**Product**
A round-the-house robot vacuum that maps rooms with lidar, can also mop, and empties itself into a bag in its dock.

**Who needs it, and why**
- We build for a large appliance brand that reopens the price every year. Its customers want weeks without touching dust.
- 200,000 sets a year.

**Robot**
- Turns round in a 400 mm gap and passes under furniture 110 mm off the floor.
- Crosses 20 mm door sills; works on hard floor and carpet, in the dark, near stairs.
- Vacuum path at least 150 mm wide; fan suction at least 3,500 Pa.
- Holds 350 ml of dirt (allow 0.3 kg).
- Mops at least 280 mm wide, with at least 120 ml of water.
- Rated 14.4 V, 46 W; 75 minutes on a charge.

**Dock**
- At most 340 mm wide, 450 deep, 540 high.
- Empties the robot at up to 20 kPa into a bag of at least 3 litres.
- 230 V, on the brand's stock cord with an IEC 60320 C17 connector.

**Both**
- At most 8 kg together.
- Users clear hair and blockages with no tool other than a screwdriver.
- IEC 60335-1 and 60335-2-2; lasers Class 1 to IEC 60825-1.

**Cost**
- At most EUR 130 ex works for the set, with room to give ground at each price round.

**Our shop**
- Assembly lines, a tool room, plastics and rubber presses, and electronics assembly. Regional suppliers cover sheet metal, die casting, turned parts, springs, gears, extrusions, cut foam and textiles, motors, batteries, painting and packaging.

## Design

**What the brief loads**

The robot is estimated at 3.7 kg. With 0.3 kg of dirt it weighs 39 N. The hard cases are a 20 mm sill under the belly, a jammed brush, and 20 kPa on the dock's bag chamber.

**1. A round body that can always turn out**

A square nose gives a wider brush, but its corners sweep 1.41 times its width. In a 400 mm gap that leaves a body 283 mm wide. A round body of 350 mm, with its nose 178 mm ahead of the axle, sweeps 356 mm. Only the side brush's rubber arms and bristles reach further. I take the round one.

**2. Lidar above the deck**

Sunk into the nose, the lidar would see only ahead. A turret costs 18 mm over the 78.5 mm deck, and the 110 mm limit allows it. The head turns on one 17 x 26 bearing and is belt driven at 5 to 1 from a 1,500 rpm motor. Power crosses by coils, so no contacts wear. A fixed cap on three posts guards it.

**3. Wheels that follow the floor down**

A 20 mm sill lifts the belly by up to 16 mm, since the brush guard's skids rise only to 4 mm. Fixed wheels would hang free. Each wheel therefore sits on a 60 mm arm that drops 29 degrees, or 30 mm.

- *Spring:* 0.8 mm wire, 52 coils. It gives 13.5 N on a 36.5 mm lever, so 13.5 x 36.5 / 59.7 = 8.2 N at the tyre, and 5.6 N at full drop. Two springs carry 16 N, less than the wheels' share of the weight, so the arms rest on their upper stops on a level floor.
- *Drive:* 4,700 rpm through 58.8 to 1 gives 80 rpm, or 0.29 m/s on 70 mm tyres. The 5 W motor gives 10 mN·m, about 0.5 N·m at the wheel after losses. The drive is rated for 0.3 N·m, and carpet at a drag of 0.2 needs 39 x 0.2 x 0.035 / 2 = 0.14.
- *Gears:* at the 0.9 N·m peak the last tooth takes 0.9 / 0.0184 = 49 N, about 45 MPa. Acetal yields at about 65 MPa, so it bears that in a jam; in work it sees a third, against a fatigue strength of about 25.

The motor lies inside the arm's journal, so it adds no length. Both sides share every gear; only the case is handed. That serves the price.

**4. A brush that floats between the tyres**

A brush ahead of the wheels could be wider, but it takes the battery's place, and the battery's 400 g keeps the nose down on its caster. Between the tyres there are 221 mm. The gear case takes the left end, and the mouth comes to 169 mm.

The brush frame pivots 50 mm ahead of the roller. It sinks 6 degrees and rises 5, about 5 mm and 4 mm at the roller. A soft EPDM bellows keeps the air way shut throughout. The 8,500 rpm motor turns the roller at 1,200 rpm through 7.1 to 1. It gives 13.5 mN·m x 7.1 = 0.096 N·m before losses, against the 0.06 it is rated for; carpet is to be tested. In a jam, at 0.25 N·m, the last tooth takes 0.25 / 0.0136 = 18 N, under half the wheel's.

**5. Emptying through the belly**

Sucking the bin out through the brush mouth is simpler, but the mouth has 5,500 mm² against 340 mm² in a bin port. The air would move at a sixteenth of the speed. So the bin has two ports: the dock blows into one and sucks from the other. A silicone flap and a spring reed keep them shut in cleaning.

The ports meet 4 mm foam rings, pressed to 2.9. The robot drives in nose first, so its camera sees the dock's beacon. Kerbs between the tyres centre it within about 1 mm, and cups hold the wheels while two sprung contacts charge it.

**6. A tower, because the floor is dear**

Bag chamber (202 mm), blower case (101) and two risers (36 each) side by side need 375 mm; the limit is 340. Stacked, the dock is 302 wide and 483 high.

At 20 kPa a 28 mm strip of the bag lid carries 76 N over 135 mm. With ribs 11 mm deep it sees about 17 MPa, against a yield of about 40 for ABS. The suction also pulls the lid into its gasket.

**7. A mop that comes off**

The tank slides on two rails at the rear, so carpets are cleaned without it. A pump feeds eight outlets over a felt pad 323 mm wide. A small roller carries the tank's tail and limits how far the pad is squeezed.

**8. Electrics**

Eight 18650 cells give 14.4 V x 5.2 Ah = 75 Wh. The main board lies under the lidar, with most of its sockets at the edge. Leads to the wheel arms cross close to the pivots, and the brush motor's lead has slack. Six cliff sensors look down. The bumper moves 4 mm against two leaf springs and is read by light forks.

All motors at their ratings would take 54 W. A shunt in the battery's line therefore measures the whole draw, and the controller holds it to 46 W. It slows the fan first, but not below 94% of full speed, where 4,000 x 0.94² = 3,530 Pa remain for about 30 x 0.94³ = 25 W. That leaves 21 W for the electronics, the losses and the other motors, which are rated at 24 W together, so the brush and the wheels slow next.

**Making it**

- Large pieces: injection moulded ABS or PC-ABS, walls mostly 2 to 2.6 mm, usually 0.6 degrees of draft. At 200,000 a year the moulds pay, and plastic keeps the mass down.
- Ramp, lower tower, blower case and liner: V0 grades, since they surround the mains parts.
- Gears: moulded acetal. The brush motors' pinions are hobbed brass, pressed on a plain and a knurled shaft; the wheel pinion is moulded PA6 on a flat.
- Bin and duct cover: clear PC, so that dirt shows.
- Foam, felt and flat rubber: die cut. Bellows: compression moulded.
- Springs, contacts, charging pads and the caster's straps: coiled or stamped.
- Bought: motors, fan, blower, battery, pump, sensors, ranger, bearings, filter, bag. Ordinary brushed motors with moulded gears serve the price.
- Thread-forming screws in two diameters, 2.2 and 2.9 mm.

**Putting it together**

1. Build wheel, brush, side brush and lidar drives aside.
2. Fit sensors and pump to the chassis; from below add caster, wheels, brush, side drive and battery.
3. Add fan duct, fan, front sensors, board and lidar; plug in.
4. Close with upper shell, bumper and bottom cover; add side brush, bin, lid and top panel.
5. Fit seals, contacts, beacon, power board, base plate, duct cover and liner to the ramp.
6. Build the tower, plug in its leads while it hangs above the ramp, lower it, and drive two screws.
7. Lay the pinned roller in the mop tank, weld on the tank's top, and add plug, hook tapes and pad.

*Service:* the bin lifts out. Two finger latches free the brush guard and roller. The side brush pulls off. A pin pressed into the caster's fork would lock hair in with the roller, so the pin lies in slots that are open below, over two steel straps: two screws free it. The floor presses the pin up into the fork, and the straps carry little more than the roller's weight. How firmly they must hold has to be tested. Tightening its screw can turn the robot's left strap against the roller: if the roller then drags, loosen the screw and push the strap straight with the screwdriver. The strap needs a stop against turning, which isn't in the model yet. Eight screws open the whole dirt duct under the ramp.

**Check against the brief**

| Target | Verdict |
|---|---|
| 400 mm gap | met, 356; side bristles bend |
| 110 mm height | met, 96.8 |
| 20 mm sill | not shown: a square edge fails by friction alone, see below |
| Carpet, dark, stairs | to be tested |
| Path 150 mm | met, 169 |
| 3,500 Pa | met by the fan's rating, 4,000; within 46 W to be measured |
| 350 ml of dirt | missed by the sum, and to be tested: the bin holds about 420, but only about 290 below its inlet |
| Mop 280 mm, 120 ml | met, 323 and about 150 |
| 14.4 V, 46 W | voltage met; 46 W held by the controller, since all motors at their ratings come to 54 W, before losses; the suction and the drive left on carpet to be measured |
| 75 minutes | to be tested: at the controller's limit, 75 Wh / 46 W = 98 minutes from a new battery |
| Dock size | met, 302 x 406 x 483 over the screw heads, within 340 x 450 x 540 |
| 20 kPa, 3 litre bag | lid strength met, 17 MPa against 40; bag about 3.7 litres as drawn, or 10 bins of 350 ml, so weeks between bags depend on the dirt; chamber walls and emptying to be tested |
| C17 cord, 230 V | met, C18 inlet |
| 8 kg | met by estimate, 7.1 |
| Clearing by hand or screwdriver | met for brushes, bin, dirt duct and caster; the suction riser to be tried from both ends |
| Standards | to be tested |
| EUR 130 | not costed, which must be done before release, with the room for price rounds; shared gears, brushed motors and moulded pieces serve it |

**Weak spots still open**

- *Sill:* with the arms fully down, two tyres press with 11 N and grip with about 9 N (friction 0.8). The belly drags with about 8 N (28 N x 0.3). That is too close on guessed frictions. A square sill also meets the tyre at arccos(15 / 35) = 65 degrees, which asks for a friction of 2.1, so the tread must hook over the edge. Deeper tread blocks and slicker skids have to be worked out. Springs half as strong again would lift a light robot off its stops: the pieces as sized add up to only 2.8 kg.
- *Moulds:* some have steep shut-offs that may wear, and the large mouldings keep some sharp inside corners. The shut-offs need more slope, and loaded corners a radius, before the tools are cut.

**To do next**

Both hold up the release, as do the sill and the costing.

1. *Bin:* find 350 - 290 = 60 ml more below the inlet. Whether in width or depth has to be worked out; it takes room from the exhaust or the fan. The model that follows doesn't have it yet.
2. *Power:* measure the suction and the drive left on carpet at 46 W. The fan must still give at least 3,500 Pa; if it can't, a more efficient one must replace it.

design.py (build123d, millimetres) builds the pieces and their assembly, and ends with product, the parts list, where each made piece names the folder of its shop programs. Its other words: bodies: what moves as one, the first standing still; joins: how the copies of a body hold; joints: a tree, each at 0 in the pose drawn; after: joints that move first; holds_by: the pair that keeps a setting, or hand, or load; loose: taken away before the rest moves; stops: copies that meet at the end of a range; couples: gears, screws, belts and cables; followers: pushed along until they touch; springs: their two ends; cables: drawn only; order: each copy with the way it comes from, and how far; show: about six seconds of the product at work; comes_out: pulls right out; beside: lies by the product; slings: cloth or cord fast to two bodies; bends: pressed aside as the other moves; in_place: wound, tied or threaded where it sits; limbs: a latch, tab or flap that bends as part of its piece; yearly: how many are made in a year; spec: the ratings, loads, sizes and flows of such a product; turn: leaves its place by turning; drives: what moves each axis; tools: tool points with their payload. Part 1 of 5:

FILE: design.py
"""Lidar robot vacuum and mop, standing nose first on its self-emptying dock."""
import math

from build123d import *

# The robot is drawn level (x to its right, y forward, z up from the floor under its centre) and is then set on the ramp.

# Moulding and screws
DRAFT, TOWER_DRAFT, WALL = 0.6, 0.55, 2.0
BIG, SMALL = 2.9, 2.2  # thread-forming screws
PILOT, CLEAR, BOSS = {BIG: 2.3, SMALL: 1.75}, {BIG: 3.2, SMALL: 2.4}, {BIG: 6.2, SMALL: 4.8}

# Robot's skin
BODY_R, SKIN, RIM_Z, HEIGHT = 175, 2.6, 78, 96.8
FLOOR_Z, FLOOR_TOP = 19.5, 22  # chassis floor
DECK_Z, DECK_TOP, PANEL_Z, PANEL_TOP, PANEL_R = 73.5, 75.5, 76.5, 78.5, 164.5
COVER_Z, COVER_TOP, COVER_FLAT_R, COVER_R, COVER_RIM_Z = 10, 12, 146, 166, 15.3
SHELL_END, BUMPER_END, BUMPER_Y, BUMPER_TRAVEL, BUMPER_Z, STRIP_Z = -13, -3, 3, 4, 19.3, 17.5
SILL_Z, SILL_BEVEL = 20.5, 35  # the bumper is bevelled from here down, so that it rides up on a sill of 20
SEAM = [(113, 51.5), (133, 39.5), (170, 39.5)]  # between the top panel and the lid, from the middle outward
GRILLE_COLUMNS, GRILLE_ROWS, GRILLE_STEP, GRILLE_PITCH, GRILLE_Z = 63, 9, 1.5, 4.3, 48.5
WINDOW_Z, LASER_ANGLE, WALL_ANGLE, FRONT_WINDOW, SIDE_WINDOW, WINDOW_BEVEL = 48, 21, 74, (62, 40, 6), (19, 42, 9.5), 23
WINDOWS = [(0, FRONT_WINDOW), (LASER_ANGLE, SIDE_WINDOW), (-LASER_ANGLE, SIDE_WINDOW), (WALL_ANGLE, SIDE_WINDOW)]
STRIP_ANGLES, STRIP_SCREW_R, GUIDE, FLAG_D = (28, 55, 82), 170.9, (70, 146), 325.6
BUTTON_Y, BUTTON_SIZE, BUTTON_PITCH = 125, (61, 16), 20
HINGE_X, HINGE_Y, HINGE_Z, HINGE_W, HINGE_T, NECK_R, LID_OPEN = 102.5, 62, 70, 16, 5, 14, 100
KEEPER_Z, KEEPER_T, KEEPER_SCREW, PANEL_HOOKS, HOOK_Z = 72.6, 1.2, (12.5, -6), [(122, 82), (62, 132)], 67.6
PILLARS, DECK_POSTS, PILLAR_Z, SEAT_Z = [(62, -150), (122, -100)], [(118, 68), (63, 98)], 64, 70.5
COVER_SCREWS, COVER_TAB = [(75, 117), (37.7, 43.5)], (122, -52)

# Underside
CLIFFS, CLIFF_SIZE = [(44, 152, -16), (156, 26, -81), (156, -25, -99)], (26, 9)
PAD_AT, PAD_SIZE, PAD_T, PAD_R, PAD_SEAT = (41, 130), 15.5, 0.4, 0.4, 10.5
PORT_AT, PORT_SIZE, PORT_Z, BELLY, BELLY_Z = (75.5, -55), (34, 22), 6, (106.5, -89, -36.5), 9.2
PORT_FIELD, PORT_RAMP, PORT_WALL, PORT_GASKET = (96.3, -70, -40.2), 12, 3, (2, 1.4)  # the gasket free and fitted
CASTER_Y, CASTER_R, TRAIL, CASTER_ROLLER, CASTER_ROOF, CASTER_RAMP, STEM_D = 135, 24, 9, (22, 25), 33.2, 33, 4
STEM, STEM_GROOVE = [(0, -6.5), (1.7, -6.5), (2, -6.2), (2, 0), (3.5, 0), (3.5, 1.2), (2, 1.2), (2, 13.2), (1.7, 13.5), (0, 13.5)], (3.2, 11.1, 11.75)
TONGUE_X, TONGUE_Y, WING_Y = 114, -90, -40.5  # the bottom cover's part under the bin, and the tank's wings beside it
STRAP_SCREW, STRAP_L, STRAP_W, STRAP_T, STRAP_Z = (15.7, -4), 4.6, 4.8, 1.2, 9.45  # the straps under the caster's pin: screw from the stem's axis, length between the round ends, width, thickness, seat

# Drive wheels
WHEEL_X, WHEEL_R, TYRE_W, HUB_R, TREADS = 120, 35, 19, 30.5, 20
ARM, PIVOT_Z, DROP, CASE_X, CASE_T, CASE_DEEP, CASE_R, BARREL_L = 60, 29, 29, 130.5, 1.6, 11.8, (14.5, 21.6), 38.5
WHEEL_STAGES = [(0.6, 11, 44), (0.7, 12, 46), (0.8, 12, 46)]  # module, pinion, wheel: 58.8 to 1
WHEEL_CASE_SCREWS, SADDLES, MOUNT_X, MOUNT_EAR = [(-10.9, 0), (46, 17.8), (46, -17.8)], (96, 122), 98, 19.3
WHEEL_CASE_PEGS, PEG_D, PEG_HOLE, PEG_SLOT, LEAD_IN = [(24, 15.2), (-6, -10.3)], 2, 2.06, 0.3, 0.4
HORN, SPRING_X, ANCHOR_Y, SPRING_D, SPRING_WIRE, HORN_STOP_Y, BAY_ROOF, DROP_SWITCH = 37.7, 138, -20, 7.5, 0.8, 47.1, 60.5, (130, 43.5)
SPRING_COILS, SPRING_FREE, SPRING_TENSION, SWITCH_TRAVEL = 52, 54, 3, 1.5  # the free length inside the hooks, and the newtons wound into the coils
SHIFT, BACKLASH = 0.3, 0.07  # of every gear: profile shift, and what comes off each tooth
PIN_L, PIN_HOLE = 14, 2.06  # the side drive's 2 mm pins lie captive between deep blind holes
LONG_PIN_L, PIN_PRESS, PIN_SEAT = 16, 1.98, 3.4  # those of the wheels and the main brush are pressed into their case
WHEEL_COVER_HOLE, GATE_GROOVE = 2.15, (4, 9, 0.5)  # the wheel case cover's holes for pegs and pins; the groove's two diameters and its depth

# Main brush
ROLLER_Y, ROLLER_R, BLADE_R, ROLLER_X, ROLLER_TWIST, ROWS, TUFT_PITCH = 5, 20, 17.7, (-84, 82), -56, 3, 4
ROLLER_HALF, ROLLER_TUBE = (ROLLER_X[1] - ROLLER_X[0]) / 2, (14, 1.5, 2.5)  # a square tube: width, wall, corner
FRAME_X, FRAME_Z, FLANGE_Z, FRAME_PIVOT, FLOAT, RISE = (-87, 105), 3.8, 17, (55, 19.4), 6, 5  # it sinks by FLOAT and rides up by RISE degrees
GUARD, GUARD_Z, GUARD_NOSE_Z, GUARD_TAIL_Z, GUARD_HEEL, GUARD_RAMP, BAR_T, SKID_Z = (105.5, -34, 31), (2, 3.7), 10, 6, -27, 26, 3, 0.4
MOUTH_X, MOUTH_Y, FINGERS, FINGER_PITCH, FINGER_GAP, FINGER_TIP, FINGER_T = 3, (-8, 24.5), 6, 28, 1.4, 19.5, 1
SKIDS, PAD_STEPS, HOOK_X = [(90, 105), (-95, -83.5), (-105, -95.6)], (27.5, 75), (70, -62)
LATCH_X, LATCH_Y, LATCH_WELL, LATCH_TAB, LATCH_T, CATCH_Z, LATCH_TOP = 4.5, (-31.8, -21.5), (39.25, 63.5), (48.6, 51.1), 1.25, 13, 26  # well and tab: to each side of LATCH_X
WIRE_Y, WIRE_TOPS, WIRE_Z, WIRE_D, WIRE_R = (-12, 29.6), (6.6, 16), 1.5, 1, 1
BRUSH_STAGES, BRUSH_LEAN, BRUSH_CASE_DEEP = [(0.8, 12, 40), (0.8, 16, 34)], 24, 15.2  # 7.1 to 1
SOCKET_BEARING, SOCKET_LIP, BRUSH_GEAR_Z, BRUSH_CASE_PEGS = (12, 18, 4), 0.8, 4.2, [(-26.2, 16.5), (7, 29.4)]
FRAME_LUGS, CHIMNEY, CHIMNEY_Z, CHIMNEY_SLOPE, INLET_Z = [(-21, 22.5), (30.5, 22.5)], (30, -26, -6), 32, 0.75, (52, 66)
FOLDS, FOLD_PITCH, FOLD_DEEP, DUCT_T, DUCT_ROOF, CUFF_L, MOTOR_RELIEF = 2, 9, 6.5, 1.5, 3, 5, (-106, -47, 14, 36)

# Side brush
SIDE_AT, SIDE_REACH, SIDE_ARM, SIDE_DROOP, SIDE_ROOT_Z, SIDE_ANGLE = (115, 96), 69, 45, 7.5, 9.5, -10
SIDE_STAGE, SIDE_Z, SIDE_LID_Z = (0.5, 12, 40), 16.3, 28  # three like stages, 37 to 1
SIDE_LOBES, SIDE_EARS, SIDE_MOTOR_ANGLE, SIDE_LEVEL = [(-35, 11), (-6, 16)], [(-38.5, -9.5), (16, -11)], 150, 3.2

# Lidar
LIDAR_Y, LIDAR_Z, LIDAR_MOTOR_Y, HEAD_R, HEAD_TOP, BELT_Z, BELT_D, BELT_R = 52, 65.3, 50, 33, 92.5, 70.5, 1.2, (31, 5.7)
TURRET, TURRET_HOLE, TURRET_BAND_Z, TURRET_POSTS, TURRET_POST_R = (40.8, 35), (49, 42), 87.8, (90, 210, 330), 37.6
LIDAR_POSTS, HEAD_POSTS = [COVER_SCREWS[1], (27, 85)], [(0, 27), (0, -27)]
HEAD_FLOOR, RANGER_Z, RANGER_SCREWS, RANGER_EYES = 75.3, 83, [(-19, 0), (19, 0)], [(15, 8), (-14, 9)]  # eyes: y and diameter of the laser and the lens
CODE_R, CODE_TEETH, CODE_TOOTH, CODE_INDEX, CODE_TOP, CODE_FORK_ANGLE, CODE_FORK_L = 24.5, 15, 5.1, 2.6, 71.5, 35, 7.3  # the ring that gives each range its bearing

# Air, water and electrics in the robot
BIN_X, BIN_Y, BIN_Z, FILTER, BIN_PORT, FLAP_PEG = 94.5, (-87.5, -38.4), (12, 72), (120, 36, 48), (26, 13, -57), (9, -47.3)
BIN_LID_Z, BIN_GASKET_T, BIN_HINGE, BIN_KNUCKLE, BIN_LID_OPEN = 73, 1.5, (60, -35.4, 70.5), 7.6, 186
BIN_CATCH_Y, BIN_DETENT_Y, BIN_CATCH_Z, BIN_LEG_W, BIN_LEG_X = -76, -61, 62, 8, (95.55, 96.95)
MAGNET, HALL_SENSOR, BIN_SENSOR_AT, TANK_SENSOR_AT = (20, 5, 2), (10, 8, 3), (99.2, -66), (128, -82)
FAN_Y, FAN_Z, FAN_EAR, DUCT_SCREW, DUCT_TOP = -134, 36.7, (37, -141), (38, -108), 35
INLET_PEGS, DUCT_FRONT = [(x, INLET_Z[1] + 2.3) for x in (-20, 0, 20)], BIN_Y[0] - 3.15
REED_X, REED_Z, REED_W, REED_T, REED_RUNS, REED_HOLES, REED_FREE = -22, 20, 14, 0.3, [(14.5, -12), (21.2, 12), (30, 0)], (3, 10), 10
BATTERY, BATTERY_Y, BATTERY_ROOF, BATTERY_PLUG = (135, 37), 84, 52.5, (-62, 84, 9, 12)
BOARD_Z, BOARD_T, BOARD_SCREWS, FORK_AT = 57, 1.6, [(55, 70), (13, 132.5), (80, 54)], (78.5, 129)
BRACKET_Z, BRACKET_SCREW, CAMERA_Y, LASER_AT, WALL_SENSOR, ANTENNA_AT = 41, (18, 147), 155, (55, 148), (156, 48), (-33, 154)
LEAF_AT, LEAF_ANGLE, LEAF_Z, LEAF_T, LEAF_R, LEAF_FOOT, LEAF_HIGH, LEAF_HOLES = (86, 132.5), -20, 40, 0.4, 2.4, (-8, 10, 11), 11, [(5, -6), (-4, -6)]
SPEAKER_AT, PUMP_AT, NIPPLES = (-108, 98), (-84, -125), [(-82, -101), (-70, -101)]
TANK_SEAL, TANK_SEAL_Z, NIPPLE_D, NIPPLE_TOP, HOSE_D = (20, 8), 21.4, 3, 31, 4  # both hoses are 2.5 x 4 silicone, on spigots of 3
GALLERY, GALLERY_END, OUTLET_X, OUTLET_D, CROSS_WALL_X = (2, 4, 5.5), -62, (17, 51, 85), 0.8, 108  # the gallery's faces, from the tank's front
TANK_R, TANK_Z, TANK_LID_Z, MOP_R, MOP_Z, MOP_T, RAIL_X, LATCH_AT, FILLER, REAR_ROLLER = 171, 3.3, 17.3, 167, -0.5, 3, 137, (148, -54), (60, -120), (-161.5, 3.6)

# Sockets of the main board: x, y of the mouth, and the way it faces
SOCKETS = {"right wheel": (92, 79, 0), "left wheel": (-92, 79, 180), "right cliffs": (83, 102, 0), "left cliffs": (-83, 102, 180), "side motor": (83, 115, 0), "speaker": (-83, 115, 180),
           "camera": (0, 138, 90), "plus pad": (27, 138, 90), "minus pad": (-26, 138, 90), "right front cliff": (40, 138, 90), "left front cliff": (-40, 138, 90),
           "brush": (-26, 48, -90), "pump": (-12, 48, -90), "fan": (52, 48, -90), "presence": (68, 48, -90), "lidar": (-28, 104, 0), "lidar motor": (28, 104, 180), "battery": (-71, 84, 0)}

# Motors: diameter, length, shaft, its length, screw, screw pitch
WHEEL_MOTOR, BRUSH_MOTOR = (24.4, 31, 2, 6.8, 2, 17), (27.7, 38, 2.3, 14.8, 2.5, 16)
SIDE_MOTOR, LIDAR_MOTOR = (21, 24, 2, 5, 2, 13), (24.4, 12.3, 2, 7, 2, 16)
SHAFT_FLAT = 0.5  # from the axis of a wheel motor's shaft
SHAFT_GRIP, KNURL = 0.02, 0.05  # the brush's pinion is reamed H7 so much under its shaft; a knurl stands so much over its shaft
PINIONS = {"brush": (BRUSH_STAGES[0], round(BRUSH_MOTOR[2] - SHAFT_GRIP, 2), 5), "side": (SIDE_STAGE, SIDE_MOTOR[2], 3)}  # stage, bore, face

# Dock
TILT, PAD_Z = 4.4, 20.5  # how the robot stands on the ramp
RAMP_X, RAMP_Y, RAMP_R, RAMP_T, PLATEAU, TRAY_X, TRACK_X, RIBS, RIB_PITCH = 151, (-134, 165), 63, 2.5, 52, 107.2, (112, 139), 11, 10
TRACK = [(-140, 2.6), (-128, 2.7), (-105, 5), (-39, 16.2), (-17, 22.6), (-13, 22.9)]  # the wheels' way up the ramp, in (y, z); it stays under the docked mop, and over its crest they drop into a cup
TRAY, WHEEL_STOP = [(-140, 2.6), (-122, 2.6)], (13.6, 20, 23.9)
KERB = [(-126, 2), (-100, 9), (-17, 25.6), (-13, 25.9), (0, 23.5), (9, 23.5), (12, 18)]  # between the tyres, it centres the robot within 1.1
HUMP, HUMP_X = [(-97, -10), (-82, 4.3), (-38.5, 4.3), (-26, -3)], (45.5, 107.5)  # round each port; these three in (y, z) of the docked robot
SEAL_LIP, RUNNER, RUNNER_X = [(-83, 3.3), (-78.8, 7.3), (-77.5, 7.3), (-74.5, 3.3)], [(-83, 3.3), (-77.8, 8.3), (-39, 8.3), (-19.5, -3), (-28, -3), (-39, 3.3)], (99.3, 102.5)
TOWER_Y, TOWER_A, FOOT_R, TOP_R, SEAM_Z, TOP_Z, TOWER_T, LAMP_Z = 181, 56, 88.9, 88.5, 262, 483, 2.5, 427
RECESS_AXIS, RECESS_Y = -380, 199.5  # the recess is swept about an upright axis far out in the room
RISER_AT, RISER_D, RISER_T, BLOWER_Y, BLOWER_CASE_Z, ELBOW_Z = (75.5, 218), 36, 1.5, 212, 161, 408
SUCTION_L, PRESSURE_L, BAG_PORT_Z, COLLAR_X, COLLAR_Y = ELBOW_Z - PLATEAU, BLOWER_CASE_Z - PLATEAU, ELBOW_Z + 19, -20.5, (-28, 15)
CHAMBER, LID_WELL, LEDGE_Z, DOCK_HINGE, DOCK_LID_OPEN = (101, 106, 241), (105, 101, 248), 472, (242, 478), 100
WALL_RIB_Z, REAR_RIB, FRONT_RIB, RIB_T, FLOOR_RIB_X, FLOOR_RIB_H, LID_RIB_X, LID_RIB_H = range(290, 450, 26), (88, 257), (80, 99.6), 1.6, (0, 33, 66), 14, (14, 42, 70), 11
FILTER_Y, FILTER_D, CAGE_H, SENSOR_Y, BAG_SENSOR_Z, VACUUM_SWITCH_Z, SENSOR_HOLE = 208, 48, 24, 180, 380, 274, 5
BASE_Z, RIM_UP, BASE_FRONT, BASE_SCREWS, FEET = 1, 0.8, -88, [(125, 30), (125, 140), (22, 60), (25, 245)], [(128, -70), (128, 110), (44, 255)]
CHANNEL_SCREW_X, CHANNEL_SCREW_Y, CHANNEL_GASKET = 27.4, (-45, 42, 130, 217), (2, 1.4)  # the gasket free and fitted
CHANNEL_HOLE, CHANNEL_SLOT, CHANNEL_GAP = 2.6, 0.6, 0.6  # the cover's screw holes, what its slots are longer than wide, and its room in the base plate
TOWER_SCREW, INLET_AT, LINER_SCREW, STACK_SCREWS, CASE_EARS = (45, 40), 98, (30, 207), [(66, 128), (85, 178), (33, 156)], [(37.5, 249.5), (20.3, 163), (-52, 179.7), (-38, 254)]
LOOM_HOLE, CONTACT_LEADS, BLOWER_LEAD, INLET_SIZE = (-116, 195, 17), (17.5, 209, 10), (18, 240, 15), (27.5, 20)  # the holes pass their leads' plugs
VENT, VENT_PITCH, VENTS, VENT_Z, BLEED_VENTS, BLEED, BLEED_Z, CASE_BACK = (2.4, 22), 5.5, 17, 138, 7, (32, 22), 191, (26, 263)
POWER_Z, POWER_SIZE, POWER_Y, POWER_SCREW = 61, (112, 52), 237, (51, 22)
POWER_SOCKETS = {"mains": (20, 255.5), "blower": (35, 255.5), "contacts": (17.5, 219), "beacon": (0, 219), "loom": (-22, 219)}
CONTACT_AT, CONTACT_W, CONTACT_T, STRIP_R, CONTACT_RUNS, CONTACT_FREE = (92, 27.5), 8, 0.4, 2, [(10, 25), (29.6, -45), (5, 0)], 4.5
SEAL_T, SEAL_W, SEAL_GAP, CUFF_GAP, BLOWER_SEAL = 4, 4, 2.9, 1.6, (70, 38, 7.5)


def sin(a):
    return math.sin(math.radians(a))


def cos(a):
    return math.cos(math.radians(a))


def tan(a):
    return math.tan(math.radians(a))


def polar(r, a, x=0, y=0):
    return x + r * cos(a), y + r * sin(a)


def both(*points):
    """Each point, and its twin on the left."""
    return [(s * x, *rest) for x, *rest in points for s in (1, -1)]


def centres(stage):
    return stage[0] * (stage[1] + stage[2]) / 2


ARM_RISE = math.degrees(math.asin((WHEEL_R - PIVOT_Z) / ARM))
PIVOT_Y = ARM * cos(ARM_RISE)
HORN_ANGLE = 90 - ARM_RISE + DROP / 2
PEG = (PIVOT_Y + HORN * sin(DROP / 2), PIVOT_Z + HORN * cos(DROP / 2))
SPRING_FITTED = PEG[0] - ANCHOR_Y - 4
WHEEL_PINS = [centres(WHEEL_STAGES[0]), centres(WHEEL_STAGES[0]) + centres(WHEEL_STAGES[1])]
BRUSH_IDLER = polar(centres(BRUSH_STAGES[1]), 90 + BRUSH_LEAN)
BRUSH_PINION = polar(sum(map(centres, BRUSH_STAGES)), 90 + BRUSH_LEAN)
BRUSH_CASE_SCREWS = [polar(51, 90 + BRUSH_LEAN), polar(17.4, 158 + BRUSH_LEAN), polar(17.4, 22 + BRUSH_LEAN)]
MOUTH = (MOUTH_X - FINGERS * FINGER_PITCH / 2 - 0.5, MOUTH_X + FINGERS * FINGER_PITCH / 2 + 0.5, *MOUTH_Y)
WIRE_X = (MOUTH_X + FINGER_PITCH, MOUTH_X - FINGER_PITCH)
SIDE_PINS = [(-2 * centres(SIDE_STAGE), 0), (-centres(SIDE_STAGE), 0)]
SIDE_PINION = polar(centres(SIDE_STAGE), 60, *SIDE_PINS[0])
LEAF_SCREW, LEAF_PIN = [tuple((Pos(*LEAF_AT) * Rot(0, 0, LEAF_ANGLE) * Pos(*hole)).position)[:2] for hole in LEAF_HOLES]
LEAF_BLADE_Z = LEAF_R + 1.2
LEAF_TOP = LEAF_Z + LEAF_HIGH + LEAF_BLADE_Z  # the left leaf is the right one, upside down
TANK_SEAL_AT = ((NIPPLES[0][0] + NIPPLES[1][0]) / 2, NIPPLES[0][1])
SIDE_RIM_Z = SIDE_ROOT_Z - 13 * tan(SIDE_DROOP)
SEAM_R = FOOT_R - SEAM_Z * tan(TOWER_DRAFT)
ROBOT = Pos(0, 0, PAD_Z + WHEEL_R) * Rot(TILT, 0, 0) * Pos(0, 0, -WHEEL_R)
SEAL_SEAT = ROBOT * Pos(0, PORT_AT[1], PORT_Z - SEAL_GAP)
DOCK_PORT = (PORT_AT[0], round(SEAL_SEAT.position.Y, 1))
SIDE_ON, END_ON = Plane.YZ, Plane.XZ  # sketches in (y, z) drawn out along +x, and in (x, z) drawn out along -y


# ---- Sketches ----

def upward(face):
    return face if face.normal_at().Z > 0 else -face


def rect(x0, x1, y0, y1, r=0):
    return poly([(x0, y0), (x1, y0), (x1, y1), (x0, y1)], r)


def tile(x, y, w, d, r=0, angle=0):
    """A rectangle about its middle; a slot where r is half its width."""
    if 2 * r >= min(w, d):
        a, b = (w - 2 * r) / 2, (d - 2 * r) / 2
        face = hull((-a, -b, r), (a, b, r))
    else:
        face = rect(-w / 2, w / 2, -d / 2, d / 2, r)
    return face.moved(Pos(x, y) * Rot(0, 0, angle))


def disc(x, y, d):
    return Face(Wire.make_circle(d / 2, Plane((x, y, 0))))


def poly(points, r=0):
    """A polygon; r rounds all corners, or is a list with a radius for each."""
    face = upward(Face(Wire.make_polygon([(x, y, 0) for x, y in points])))
    for (x, y), radius in zip(points, r if isinstance(r, (list, tuple)) else [r] * len(points)):
        if radius:
            face = face.fillet_2d(radius, [face.vertices().sort_by_distance((x, y, 0))[0]])
    return upward(face)


def contour(start, *steps):
    """A closed outline: a step is a point, or a pair of points for an arc through the first to the second."""
    edges, at = [], start
    for step in (*steps, start):
        if isinstance(step[0], tuple):
            edges.append(Edge.make_three_point_arc(at, *step))
            at = step[1]
        elif math.dist(at, step) > 1e-6:
            edges.append(Edge.make_line(at, step))
            at = step
    return upward(Face(Wire(edges)))


def hull(*circles):
    """The outline drawn taut round circles (x, y, r), given counter-clockwise."""
    ways = [math.degrees(math.atan2(b[1] - a[1], b[0] - a[0]) - math.acos((a[2] - b[2]) / math.dist(a[:2], b[:2])))
            for a, b in zip(circles, (*circles[1:], circles[0]))]
    steps = []
    for (x, y, r), into, out in zip(circles, (ways[-1], *ways), ways):
        steps += [polar(r, into, x, y), (polar(r, into + (out - into) % 360 / 2, x, y), polar(r, out, x, y))]
    return contour(*steps)


def rib(a, b, t):
    return tile((a[0] + b[0]) / 2, (a[1] + b[1]) / 2, math.dist(a, b), t, 0, math.degrees(math.atan2(b[1] - a[1], b[0] - a[0])))


def merged(first, *others):
    return upward(first.fuse(*others).clean().faces()[0])


def flatted(d, flat):
    y = math.sqrt(d ** 2 / 4 - flat ** 2)
    return contour((flat, y), ((-d / 2, 0), (flat, -y)))


def ngon(flats, sides):
    return poly([polar(flats / 2 / cos(180 / sides), 360 * (k + 0.5) / sides) for k in range(sides)])


def gear(module, teeth, shift):
    """Involute teeth of 20 degrees, the first along +x."""
    pitch = module * teeth / 2
    base, tip, root = pitch * cos(20), pitch + module * (1 + shift), pitch - module * (1.25 - shift)

    def half(r):
        a = math.acos(min(base / r, 1))
        return math.degrees((module * (math.pi / 2 + 2 * shift * tan(20)) - BACKLASH) / 2 / pitch + tan(20) - math.radians(20) - math.tan(a) + a)

    foot, steps = base if base > root + 0.1 else root, []
    middle = (foot + tip) / 2
    for k in range(teeth):
        at = lambda r, side: polar(r, 360 * k / teeth + side * half(r))
        steps += [at(root, -1), at(foot, -1), (at(middle, -1), at(tip, -1)), at(tip, 1), (at(middle, 1), at(foot, 1)), at(root, 1)]
    return contour(*steps)


def meshing(turn, stage, line):
    """How far a stage's pinion is turned to mesh with its wheel, which is turned by turn and sees it along line."""
    return line + 180 + 180 / stage[1] - (turn - line) * stage[2] / stage[1]


def bent(runs, t, r):
    """The section of a strip that starts along +x: runs of (straight length, bend after it)."""
    x, y, way, under, over = 0, 0, 0, [(0, 0)], [(0, t)]
    for length, angle in runs:
        x, y = polar(length, way, x, y)
        under.append((x, y))
        over.append(polar(t, way + 90, x, y))
        if angle:
            side = math.copysign(90, angle)
            radii = (r + t, r) if angle > 0 else (r, r + t)
            centre = polar(radii[0], way + side, x, y)
            for line, radius in zip((under, over), radii):
                line.append(tuple(polar(radius, way - side + angle * f, *centre) for f in (0.5, 1)))
            (x, y), way = under[-1][1], way + angle
    back, end = [], lambda step: step[1] if isinstance(step[0], tuple) else step
    for before, step in zip(over, over[1:]):
        back.insert(0, (step[0], end(before)) if isinstance(step[0], tuple) else end(before))
    return contour(*under, over[-1], *back)


# ---- Features ----

def prism(sketch, z0, z1, draft=None, on=Plane.XY):
    """The sketch lies at z0 and narrows toward z1 by the draft; walls to 3 mm go without."""
    deep = abs(z1 - z0)
    draft = (DRAFT if deep > 3.001 else 0) if draft is None else draft
    solid = Solid.extrude_taper(sketch, (0, 0, deep), draft) if draft else Solid.extrude(sketch, (0, 0, deep))
    return (solid if z1 > z0 else solid.mirror(Plane.XY)).moved(Location(on) * Pos(0, 0, z0))


def turned(profile, x=0, y=0):
    """A profile in (radius, z), revolved about an upright axis."""
    face = profile if isinstance(profile, Face) else poly(profile)
    return Solid.revolve(face.moved(Location(END_ON)), 360, Axis.Z).moved(Pos(x, y) * Rot(0, 0, -97))


def rod(a, b, d):
    return Solid.make_cylinder(d / 2, math.dist(a, b), Plane(a, z_dir=Vector(b) - Vector(a)))


def each(sketches):
    return sketches if isinstance(sketches, list) else [sketches]


def twins(solids, pair):
    return solids + [s.mirror(Plane.YZ) for s in solids] if pair else solids


def pad(sketches, z0, z1, draft=None, on=Plane.XY, pair=False):
    """Extrudes from its root at z0; pair repeats it on the left."""
    add(twins([prism(s, z0, z1, draft, on) for s in each(sketches)], pair))


def pocket(sketches, z0, z1, draft=None, on=Plane.XY, pair=False):
    """Cuts from its mouth at z0."""
    remove(twins([prism(s, z0, z1, draft, on) for s in each(sketches)], pair))


def remove(solids):
    add(solids, mode=Mode.SUBTRACT)


def holes(points, d, z0, z1, draft=0):
    pocket([disc(x, y, d) for x, y in points], z0, z1, draft)


def bores(points, d, mouth, floor, lead=LEAD_IN):
    """Straight holes with a lead-in at their mouth."""
    throat = mouth + math.copysign(lead, floor - mouth)
    remove([turned([(0, mouth), (d / 2 + lead, mouth), (d / 2, throat), (d / 2, floor), (0, floor)], *at) for at in points])


def peg_holes(pegs, d, mouth, floor):
    """A round hole on the first peg locates a cover, and a slot on the second keeps it from turning."""
    first, second = pegs
    slot = lambda w: tile(*second, w + PEG_SLOT, w, w / 2, math.degrees(math.atan2(second[1] - first[1], second[0] - first[0])))
    bores([first], d, mouth, floor)
    pocket(slot(d), mouth, floor)
    pocket(slot(d + 2 * LEAD_IN), mouth, mouth + LEAD_IN, 45)


def gate_groove(at, face, way):
    """A groove round a gear's thrust face, in which the stub of its gate runs free."""
    inner, outer, deep = GATE_GROOVE
    remove(turned(rect(inner / 2, outer / 2, face, face + way * deep), *at))


def lead_in(at, d, mouth, way, lead=LEAD_IN):
    """Chamfers the mouth of a hole of d that runs along way."""
    remove(turned([(0, mouth), (d / 2 + lead, mouth), (d / 2 - 0.2, mouth + way * (lead + 0.2)), (0, mouth + way * (lead + 0.2))], *at))


def spigots(points, d, root, tip, lead=LEAD_IN):
    """Round pins with a lead-in at their tip."""
    shoulder = tip - math.copysign(lead, tip - root)
    r = d / 2 - (abs(shoulder - root) > 3.001) * abs(shoulder - root) * tan(DRAFT)
    add([turned([(0, root), (d / 2, root), (r, shoulder), (r - lead, tip), (0, tip)], *at) for at in points])


def pilots(points, screw, z0, z1, draft=0):
    holes(points, PILOT[screw], z0, z1, draft)


def bosses(points, screw, root, tip, deep=None, draft=0):
    """Screw bosses with their pilot holes."""
    pad([disc(x, y, BOSS[screw] + 2 * abs(tip - root) * tan(DRAFT)) for x, y in points], root, tip)
    pilots(points, screw, tip, tip + math.copysign(deep or (9 if screw == BIG else 6.5), root - tip), draft)


def fence(x, y, w, d, r, z0, z1, t=1.5, angle=0):
    """A wall that stands on z0 round a seat of w by d."""
    flare = abs(z1 - z0) * tan(DRAFT) * (abs(z1 - z0) > 3.001)
    shape = lambda g: disc(x, y, w + 2 * g) if w == d == 2 * r else tile(x, y, w + 2 * g, d + 2 * g, r + g if r else 0, angle)
    return prism(shape(t), z0, z1) - prism(shape(flare), z1, z0)


def barbed(foot, top, way, wide, t=1.4, barb=0.6, ease=0):
    """A snap leg in (across, z) that catches toward way: its face stands at across = 0 from z = foot, the catch at z = top. Eased by its barb, it lets go under a pull."""
    up, thin = math.copysign(1, top - foot), abs(top - foot) * tan(DRAFT)
    side = poly([(-way * thin, foot), (0, top - up * ease), (way * barb, top), (way * barb, top + up * 0.6), (0, top + up * 2.6), (-way * (t - 0.05), top + up * 2.6), (-way * (t + thin), foot)])
    return prism(side, -wide, wide, 0, SIDE_ON) & prism(tile(0, 0, wide, 10), foot, top + up * 3)


# ---- The robot's skin ----

def skin_r(z):
    return BODY_R - (z - FLOOR_Z) * tan(DRAFT)


def skin_room(y=0):
    """What the side wall encloses."""
    return turned([(0, 0), (skin_r(0) - SKIN, 0), (skin_r(DECK_Z) - SKIN, DECK_Z), (0, DECK_Z)], 0, y)


def rim(lip_r):
    """The top of the side wall in (radius, z): a chamfer, a land, and a slope that runs in under the top panel."""
    top = skin_r(RIM_Z)
    return [(skin_r(RIM_Z - 0.6), RIM_Z - 0.6), (top - 0.6, RIM_Z), (top - 1.6, RIM_Z), (166, DECK_TOP), (lip_r, DECK_TOP)]


def shell_body(inset, top):
    """Each column of the grille has its own flat, within 0.02 of the round wall."""
    r = BODY_R - inset
    rear = [polar(r, 270 + (k - GRILLE_COLUMNS / 2) * GRILLE_STEP) for k in range(GRILLE_COLUMNS + 1)]
    return prism(contour(*rear, ((0, r), rear[0])), FLOOR_Z, top)


def grille_holes():
    """They grow toward the middle of the rear wall, and all run along y, the way of their slide."""
    pins = []
    for column in range(GRILLE_COLUMNS):
        across = column - (GRILLE_COLUMNS - 1) / 2
        x, y = polar(BODY_R - 1.8, 270 + across * GRILLE_STEP)
        for row in range(-(GRILLE_ROWS // 2), GRILLE_ROWS // 2 + 1):
            d = (2.5, 2.2, 1.9, 1.6)[min(max(abs(row) - 1, int(abs(across) - 14) // 5, 0), 3)]
            pins.append(prism(disc(x, GRILLE_Z + row * GRILLE_PITCH, d), -y - 3.4, -y + 4, 0, END_ON))
    return pins


def turret_screws():
    return [polar(TURRET_POST_R, a, 0, LIDAR_Y) for a in TURRET_POSTS]


def keeper_outline(grow=0):
    """About a hinge's pin."""
    a, b, rear, step, front = KEEPER_SCREW[0] + 3 + grow, HINGE_W / 2 + 3.5 + grow, -10.4 - grow, -1.6 + grow, 4 + grow
    return poly([(-a, rear), (a, rear), (a, step), (b, step), (b, front), (-b, front), (-b, step), (-a, step)], 1)


def keeper_screws():
    return both(*[(HINGE_X + s * KEEPER_SCREW[0], HINGE_Y + KEEPER_SCREW[1]) for s in (1, -1)])


def make_upper_shell():
    with BuildPart() as p:
        add(shell_body(0, RIM_Z + 0.5))
        remove([shell_body(SKIN, DECK_Z), turned([(180, RIM_Z + 1), (skin_r(RIM_Z) + 1.4, RIM_Z - 2), *rim(0)[1:], (0, RIM_Z + 1)])])
        # The bumper takes the place of the wall round the front half
        front = prism(poly([(-190, SHELL_END - 9), (-160, SHELL_END + 8), (160, SHELL_END + 8), (190, SHELL_END - 9), (190, 190), (-190, 190)]), 79, 19)
        remove(front - prism(disc(0, -2, 320), 70, 80, 0))
        pocket(rect(-24, 24, -172, -160, 3), 79, 76, 0)  # finger notch under the lid's edge
        # Wells for the lid's hinges, and sunk seats for the screws under the top panel
        x, y = HINGE_X, HINGE_Y
        pad(tile(x, y - 6.5, HINGE_W + 4.6, 29.4, 2), DECK_Z, 48.8, pair=True)
        pad(tile(x, y, HINGE_W + 9, HINGE_T + 3.7, 1), DECK_Z, 65.6, pair=True)
        pad(keeper_outline(1.8).moved(Pos(x, y)), DECK_Z, KEEPER_Z - 1.8, pair=True)
        pad([disc(*at, BOSS[SMALL] + 0.2) for at in keeper_screws()], DECK_Z, KEEPER_Z - 7.3)
        pad([disc(*at, 10) for at in DECK_POSTS], DECK_Z, SEAT_Z, pair=True)
        pocket(tile(x, y - 6.5, HINGE_W + 1.2, 26, 0.5), DECK_TOP, 50.5, pair=True)
        pocket(tile(x, y, HINGE_W + 5.6, HINGE_T + 0.5), DECK_TOP, HINGE_Z - HINGE_T / 2 - 0.1, pair=True)
        pocket(tile(x, y - 21, HINGE_W + 1.2, 7.2), DECK_TOP, DECK_Z, pair=True)
        pocket(keeper_outline(0.2).moved(Pos(x, y)), DECK_TOP, KEEPER_Z, pair=True)
        pilots(keeper_screws(), SMALL, KEEPER_Z, KEEPER_Z - 6)
        holes(both(*DECK_POSTS), 6.4, DECK_TOP, SEAT_Z + 2)
        holes(both(*DECK_POSTS), CLEAR[BIG], SEAT_Z + 2, SEAT_Z)
        bosses(both(*PILLARS), BIG, DECK_Z, PILLAR_Z)
        # Openings in the deck: bin, lidar head, buttons, the panel's hooks, the turret's screws
        pocket([rect(-BIN_X - 1, BIN_X + 1, BIN_Y[0] - 1.8, BIN_Y[1] + 1, 6), disc(0, LIDAR_Y, 2 * HEAD_R + 3), tile(0, BUTTON_Y, 57, 12, 6),
                *[disc(*at, CLEAR[SMALL]) for at in turret_screws()]], DECK_TOP, DECK_Z)
        pocket([rect(x - 3.5, x + 0.1, y - 3.5, y + 3.5) for x, y in PANEL_HOOKS], DECK_TOP, DECK_Z, pair=True)
        pad([rect(x + 0.1, x + 2, y - 4.5, y + 4.5) for x, y in PANEL_HOOKS], DECK_Z, HOOK_Z, pair=True)  # the hooks catch under these walls
        # Notches for the bin's hinges and catches, the walls under which its detents click, and room for the brush motor to rise
        detent = BIN_LEG_X[1] + 0.15
        pocket([tile(BIN_HINGE[0], BIN_HINGE[1], 16, 7), rect(BIN_X - 6, detent, BIN_CATCH_Y - 7.5, BIN_DETENT_Y + 5.5)], DECK_TOP, DECK_Z, pair=True)
        pad(rect(detent, detent + 2, BIN_DETENT_Y - 5, BIN_DETENT_Y + 5), DECK_Z, BIN_CATCH_Z + 0.65, pair=True)
        x0, x1, y0, y1 = MOTOR_RELIEF
        pad(rect(x0 - 1, x1 + 1, y0 - 1, y1 + 0.5, 3), DECK_TOP, PANEL_Z - 0.4)
        pocket(rect(*MOTOR_RELIEF, 2), DECK_Z, DECK_Z + 0.9)
        remove(grille_holes())
    return p.part


def top_plate(side):
    """The gloss top on one side of the seam: 1 in front, -1 behind, where its edge is bevelled to swing clear."""
    seam = [(x, y + side * 0.3) for x, y in [(-x, y) for x, y in SEAM[::-1]] + SEAM]
    plate = turned([(0, PANEL_Z), (PANEL_R, PANEL_Z), (PANEL_R, PANEL_TOP - 0.6), (PANEL_R - 0.6, PANEL_TOP), (0, PANEL_TOP)])
    half = prism(poly(seam[::side] + [(side * 170, side * 170), (-side * 170, side * 170)], [0, 8, 8, 8, 8, 0, 0, 0]), PANEL_TOP + 0.1, PANEL_Z - 0.1, 25 * (side < 0))
    return (plate & half) - prism(tile(0, LIDAR_Y, 2 * TURRET_HOLE[0], 2 * TURRET_HOLE[0], TURRET_HOLE[1]), 70, 80, 0)


def make_top_panel():
    with BuildPart() as p:
        add(top_plate(1))
        pocket(tile(0, BUTTON_Y, BUTTON_SIZE[0] + 0.4, BUTTON_SIZE[1] + 0.4, BUTTON_SIZE[1] / 2 + 0.2), PANEL_TOP, PANEL_Z)
        # Feet and four hooks
        pad([disc(*at, 3) for at in both((140, 62), (60, 70), (90, 115), (25, 148))], PANEL_Z, DECK_TOP)
        hook = barbed(PANEL_Z, HOOK_Z - 0.05, 1, 6, 1.2, 0.7)
        add(twins([hook.moved(Pos(x, y) * Rot(0, 0, -90)) for x, y in PANEL_HOOKS], True))
    return p.part


def make_lid():
    with BuildPart() as p:
        add(top_plate(-1))
        # Feet, and the ribs that locate the hinges
        pad([disc(*at, 3) for at in both((40, -152), (135, -70), (140, 10))], PANEL_Z, DECK_TOP)
        pad([tile(HINGE_X + s * (HINGE_W / 2 + 0.6), HINGE_Y - 19, 1.2, 10) for s in (1, -1)], PANEL_Z, PANEL_Z - 0.8, pair=True)
    return p.part


def make_lid_hinge():
    """A gooseneck about its pin."""
    top, spoke, half, outer = PANEL_Z - HINGE_Z, 180 + LID_OPEN, HINGE_T / 2, NECK_R + HINGE_T
    cores = [polar(NECK_R + half, spoke - 14 * k) for k in range(9)] + [polar(4.1 * k, spoke) for k in range(4)]  # along the neutral line, for an even wall
    with BuildPart() as p:
        neck = contour(polar(NECK_R, 160), (polar(NECK_R, 200), polar(NECK_R, spoke)), polar(outer, spoke), (polar(outer, 200), polar(outer, 161)))
        side = merged(neck, rect(-24, -13.1, top - 2.8, top), hull((0, 0, half), (*polar(NECK_R + half, spoke), half)))
        side = upward(side.fillet_2d(2, [side.vertices().sort_by_distance((*polar(NECK_R, spoke - 10), 0))[0]]))
        for way in (1, -1):
            pad(side, 0, way * HINGE_W / 2)
            pad(disc(0, 0, HINGE_T - 0.2), way * HINGE_W / 2, way * (HINGE_W / 2 + 2.5))
        for way in (1, -1):
            holes(cores, 1.9, way * (HINGE_W / 2 + 2.5), way, DRAFT)
    return p.part


def make_hinge_keeper():
    """Holds a hinge's pin in its seat, and stops the lid."""
    with BuildPart() as p:
        pad(keeper_outline(), 0, KEEPER_T)
        holes(both(KEEPER_SCREW), CLEAR[SMALL], KEEPER_T, 0)
    return p.part


def make_button_strip():
    w, d = BUTTON_SIZE
    with BuildPart() as p:
        pad(tile(0, 0, w + 4, d + 4, d / 2 + 2), DECK_TOP, PANEL_Z)
        pad(tile(0, 0, w, d, d / 2), PANEL_Z, PANEL_TOP)
        pad([disc(k * BUTTON_PITCH, -0.9, 4.5) for k in (-1, 0, 1)], DECK_TOP, BOARD_Z + 6.85, 2)  # plungers, 0.2 over their switches
    return p.part


def turret_body():
    return prism(tile(0, 0, 2 * TURRET[0], 2 * TURRET[0], TURRET[1]), DECK_TOP, HEIGHT, 6)


def make_turret_cap():
    hollow = tile(0, 0, 75.2, 75.2, 31.8)
    with BuildPart() as p:
        add(turret_body())
        fillet(p.edges().group_by(Axis.Z)[-1], 0.8)
        pocket(hollow, TURRET_BAND_Z, HEIGHT - 1.8, 6)
        pocket(disc(0, 0, 100), DECK_TOP, TURRET_BAND_Z, 0)
        # Three posts carry the cap on its ring
        post = prism(rect(35.2, 45, -2.5, 2.5), HEIGHT - 1, DECK_TOP) - prism(disc(0, 0, 70), DECK_TOP, HEIGHT)
        gusset, band = prism(rect(33.7, 47, -4, 4), TURRET_BAND_Z, TURRET_BAND_Z - 1.6, 45), turret_body() - prism(hollow, TURRET_BAND_Z, TURRET_BAND_Z - 2)
        add([solid.moved(Rot(0, 0, a)) & within for a in TURRET_POSTS for solid, within in ((post, turret_body()), (gusset, band))])
        add(prism(tile(0, 0, 89, 89, 38.5), DECK_TOP, RIM_Z + 0.3, 8) - turret_body())
        pilots([polar(TURRET_POST_R, a) for a in TURRET_POSTS], SMALL, DECK_TOP, DECK_TOP + 6)
    return p.part


def window_plane(angle):
    """Faces outward through the bumper, angle to the right of dead ahead."""
    return Plane((0, BUMPER_Y, WINDOW_Z), x_dir=(-cos(angle), sin(angle), 0), z_dir=(sin(angle), cos(angle), 0))


def window_cutter(angle, size):
    """A window's opening, bevelled outward."""
    w, d, r = size
    flare = 8 * tan(WINDOW_BEVEL)
    return prism(tile(0, 0, w + 2 * flare, d + 2 * flare, r + flare), BODY_R + 6, BODY_R - (6 if w > 30 else 3.5), WINDOW_BEVEL, window_plane(angle))


def strip_screws():
    return both(*[polar(STRIP_SCREW_R, 90 - a, 0, BUMPER_Y) for a in STRIP_ANGLES])


def behind_bumper():
    return poly([(-190, -190), (190, -190), (190, BUMPER_END - 9), (160, BUMPER_END + 9), (-160, BUMPER_END + 9), (-190, BUMPER_END - 9)])


def bevel_r(z):
    return skin_r(SILL_Z) - (SILL_Z - z) / tan(SILL_BEVEL)

def make_bumper():
    with BuildPart() as p:
        add(turned([(bevel_r(BUMPER_Z), BUMPER_Z), (skin_r(SILL_Z), SILL_Z), *rim(163), (163, DECK_Z), (skin_r(DECK_Z) - SKIN, DECK_Z), (skin_r(BUMPER_Z) - SKIN, BUMPER_Z)], 0, BUMPER_Y))
        pocket(behind_bumper(), 79, 19)
        # Screw bosses, and two flags for the light forks
        pad([disc(*at, 5.7) for at in strip_screws()], DECK_Z, BUMPER_Z)
        pilots(strip_screws(), SMALL, BUMPER_Z, BUMPER_Z + 7)
        flag = prism(rect(FORK_AT[0] - 0.9, FORK_AT[0] + 0.9, FORK_AT[1] + 2.5, 153), DECK_Z, BOARD_Z + 5)
        add(twins([flag - prism(disc(0, BUMPER_Y, FLAG_D), DECK_Z - 0.7, DECK_Z + 1)], True))
        remove([window_cutter(*window) for window in WINDOWS])
    return p.part


def make_bumper_strip():
    x, y = GUIDE
    with BuildPart() as p:
        edge = BUMPER_Z - 0.5
        add(turned([(167.5, STRIP_Z), (bevel_r(STRIP_Z), STRIP_Z), (bevel_r(edge), edge), (bevel_r(edge), BUMPER_Z), (167.5, BUMPER_Z)], 0, BUMPER_Y))
        pad([disc(*at, 5.2) for at in strip_screws()], BUMPER_Z, STRIP_Z)
        pocket(behind_bumper().moved(Pos(0, -0.6)), BUMPER_Z, STRIP_Z)
        # Two tongues whose slots run on the chassis' pins
        pad(rect(x - 5, x + 5, y - 5, y + 12, 2), STRIP_Z, BUMPER_Z, pair=True)
        pocket(hull((x, y + 0.05, 1.6), (x, y + BUMPER_TRAVEL + 0.3, 1.6)), BUMPER_Z, STRIP_Z, pair=True)
        holes(strip_screws(), CLEAR[SMALL], BUMPER_Z, STRIP_Z)
    return p.part


def pane_back(depth):
    """The bumper's inner face, depth further in, in a pane's own coordinates."""
    cone = turned([(0, 0), (skin_r(0) - SKIN - depth, 0), (skin_r(90) - SKIN - depth, 90), (0, 90)], 0, BUMPER_Y)
    return cone.moved(Location(window_plane(0)).inverse())


def pane(size):
    w, d, r = size
    with BuildPart() as p:
        pad(tile(0, 0, w + 4, d + 4, r + 2), 160, 176, 0)
        add(pane_back(0), mode=Mode.INTERSECT)
        remove(pane_back(1.5))
    return p.part


def make_front_pane():
    return pane(FRONT_WINDOW)


def make_side_pane():
    return pane(SIDE_WINDOW)


def leaf_length():
    """The blade's tip stands 0.25 into the bumper's wall."""
    start = Vector(*polar(LEAF_R + LEAF_T, LEAF_ANGLE + 90, LEAF_AT[0], LEAF_AT[1] - BUMPER_Y))
    along = start.dot(Vector(cos(LEAF_ANGLE), sin(LEAF_ANGLE)))
    return round(math.sqrt(along ** 2 + (skin_r(LEAF_Z + 7) - SKIN + 0.25) ** 2 - start.length ** 2) - along, 1)


def make_bumper_spring():
    """Its foot has a screw, and a pin that keeps it from turning."""
    x0, x1, deep = LEAF_FOOT
    with BuildPart() as p:
        pad(bent([(deep, 90), (LEAF_HIGH - LEAF_R - LEAF_T, 0)], LEAF_T, LEAF_R).moved(Pos(-deep, 0)), x0, x1, 0, SIDE_ON)
        pad(rect(x1, leaf_length(), LEAF_R, LEAF_R + LEAF_T), LEAF_BLADE_Z, LEAF_HIGH, 0)
        holes(LEAF_HOLES, CLEAR[SMALL], LEAF_T, 0)
    return p.part


def cover_dish(lift):
    """All above the bottom cover's outer face, or above a face lift higher."""
    slope = (COVER_RIM_Z - COVER_Z) / (COVER_R - COVER_FLAT_R)
    return turned([(0, COVER_Z + lift), (COVER_FLAT_R, COVER_Z + lift), (COVER_R + 4, COVER_RIM_Z + lift + 4 * slope), (COVER_R + 4, 25), (0, 25)])


def cover_plan(inset):
    x, y, w = TONGUE_X - inset, TONGUE_Y + inset, WING_Y + inset
    return poly([(-180, w), (-x, w), (-x, y), (x, y), (x, w), (180, w), (180, 180), (-180, 180)], [0, 1 + inset, 18 - inset, 18 - inset, 1 + inset, 0, 0, 0])


def port_field(lift):
    """The part of the belly that meets the dock's seals, or its inside lift higher; ramps lead on to it from every side."""
    x, y0, y1 = PORT_FIELD
    high, low, rise = BELLY_Z + 1.4 * lift, PORT_Z + lift, BELLY_Z - PORT_Z
    tail = y0 - rise / tan(PORT_RAMP)
    side = poly([(tail - 0.4 * lift, high), *[(tail, BELLY_Z + lift)] * (lift > 0), (y0, low), (0, low), (0, high)])
    return prism(rect(-x - rise, x + rise, -100, y1 + rise, 6), high, low, 45) & prism(side, -110, 110, 0, SIDE_ON)


def port_ring(grow):
    return tile(0, 0, PORT_SIZE[0] + 0.2 + 2 * grow, PORT_SIZE[1] + 0.2 + 2 * grow, 4.1 + grow)


def make_bottom_cover():
    with BuildPart() as p:
        add(cover_dish(0) & prism(disc(0, 0, 2 * COVER_R), FLOOR_Z, COVER_Z - 1) & prism(cover_plan(0), FLOOR_Z, COVER_Z - 1))
        remove(cover_dish(COVER_TOP - COVER_Z) & prism(cover_plan(WALL), FLOOR_Z + 1, COVER_Z))
        remove(turned([(COVER_R - 4, COVER_RIM_Z - 1.8), (COVER_R + 1, COVER_RIM_Z - 1.8), (COVER_R + 1, COVER_RIM_Z + 2.2)]))  # its rim carries on the bumper's bevel
        pocket(tile(0, 71, 103, 33, 5), COVER_Z, COVER_Z + 0.3)  # the label's field
        # Sunk screw seats, two tabs above the tank, and the brush frame's bearings and lower stop
        pad([disc(*at, 10) for at in both(*COVER_SCREWS)], COVER_TOP, 16)
        holes(both(*COVER_SCREWS), 6.6, COVER_Z, 14, DRAFT)
        pad(rect(TONGUE_X - 1, COVER_TAB[0] + 4.5, COVER_TAB[1] - 4.5, COVER_TAB[1] + 4.5, 1), FLOOR_Z, FLOOR_Z - 2, pair=True)
        holes(both(*COVER_SCREWS, COVER_TAB), CLEAR[BIG], FLOOR_Z, 14)
        pad(tile(27.5, FRAME_PIVOT[0], 3, 9), COVER_TOP, FRAME_PIVOT[1] - 0.6, pair=True)
        remove(rod((-31, *FRAME_PIVOT), (31, *FRAME_PIVOT), 5.1))
        pad(rect(-20, 20, 33.2, 35), COVER_TOP, FLANGE_Z - (FRAME_PIVOT[0] - 33) * tan(FLOAT))
        pad([disc(*polar(158, a), 3.5) for a in (28, 53, 82)], 14.4, FLOOR_Z - 0.1, pair=True)  # a knock on the nose goes into the chassis
        # The belly meets the dock's seals; inside it, the bin stands on a rib and on the gaskets of two port shafts
        x, y0, y1 = BELLY
        pad(rect(-x, x, y0, y1, [14, 14, 6, 6]), COVER_Z, BELLY_Z, 30)
        add(port_field(0))
        remove(port_field(WALL))
        pad(port_ring(PORT_WALL).moved(Pos(*PORT_AT)), PORT_Z + WALL, BIN_Z[0] - PORT_GASKET[1], pair=True)
        pad(rect(-0.8, 0.8, *PORT_FIELD[1:]), PORT_Z + WALL, BIN_Z[0])
        pocket(port_ring(0).moved(Pos(*PORT_AT)), PORT_Z, COVER_TOP, pair=True)
        # Openings: brush, wheels, caster, side brush, charging pads, cliff sensors
        wheel = poly([(108.3, -38), (133, -38), (133, -24), (146.8, -24), (146.8, 64), (129.5, 64), (129.5, 45), (108.3, 45)], 1.5)  # 19 longer over the gear case, for its drop
        pocket([rect(-106.5, 106.5, GUARD[1] - 1.5, GUARD[2] + 1.7, 1.5), disc(0, CASTER_Y, 2 * CASTER_R + 3), disc(*SIDE_AT, 32)], FLOOR_Z, 9, 0)
        pocket([wheel, tile(*PAD_AT, 24.5, 24.5, 4), *[tile(x, y, CLIFF_SIZE[0], CLIFF_SIZE[1] + 2, 4, a) for x, y, a in CLIFFS[1:]],
                tile(*polar(4, CLIFFS[0][2] + 90, *CLIFFS[0][:2]), CLIFF_SIZE[0] + 5, CLIFF_SIZE[1] + 11, 5, CLIFFS[0][2])], 17.4, 9, 0, pair=True)
    return p.part


def make_port_gasket():
    """Soft foam between a port shaft and the bin, squeezed by 30 %."""
    with BuildPart() as p:
        pad(port_ring(PORT_WALL), 0, PORT_GASKET[0])
        pocket(port_ring(0), PORT_GASKET[0], 0)
    return p.part


# ---- Chassis ----

def side_outline(grow=0, lobes=True):
    """The side brush drive, about its output shaft."""
    body = hull((0, 0, 15 + grow), (*SIDE_PINION, 13.5 + grow), (*SIDE_PINS[0], 13 + grow))
    return merged(body, *[disc(*at, 6.4 + 2 * grow) for at in SIDE_LOBES]) if lobes else body


def tank_rail():
    side = poly([(RAIL_X - 1, FLOOR_Z), (RAIL_X - 0.9, 15), (RAIL_X + 5, 15), (RAIL_X + 5, TANK_LID_Z - 0.15), (RAIL_X + 1, TANK_LID_Z - 0.15), (RAIL_X + 1, FLOOR_Z)])
    return prism(side, 40, 80, 0, END_ON) & prism(rect(130, 150, -70, -46), FLOOR_Z, 14)


def rail_window():
    return rect(RAIL_X + 1, RAIL_X + 5.4, -70.4, -45.6)
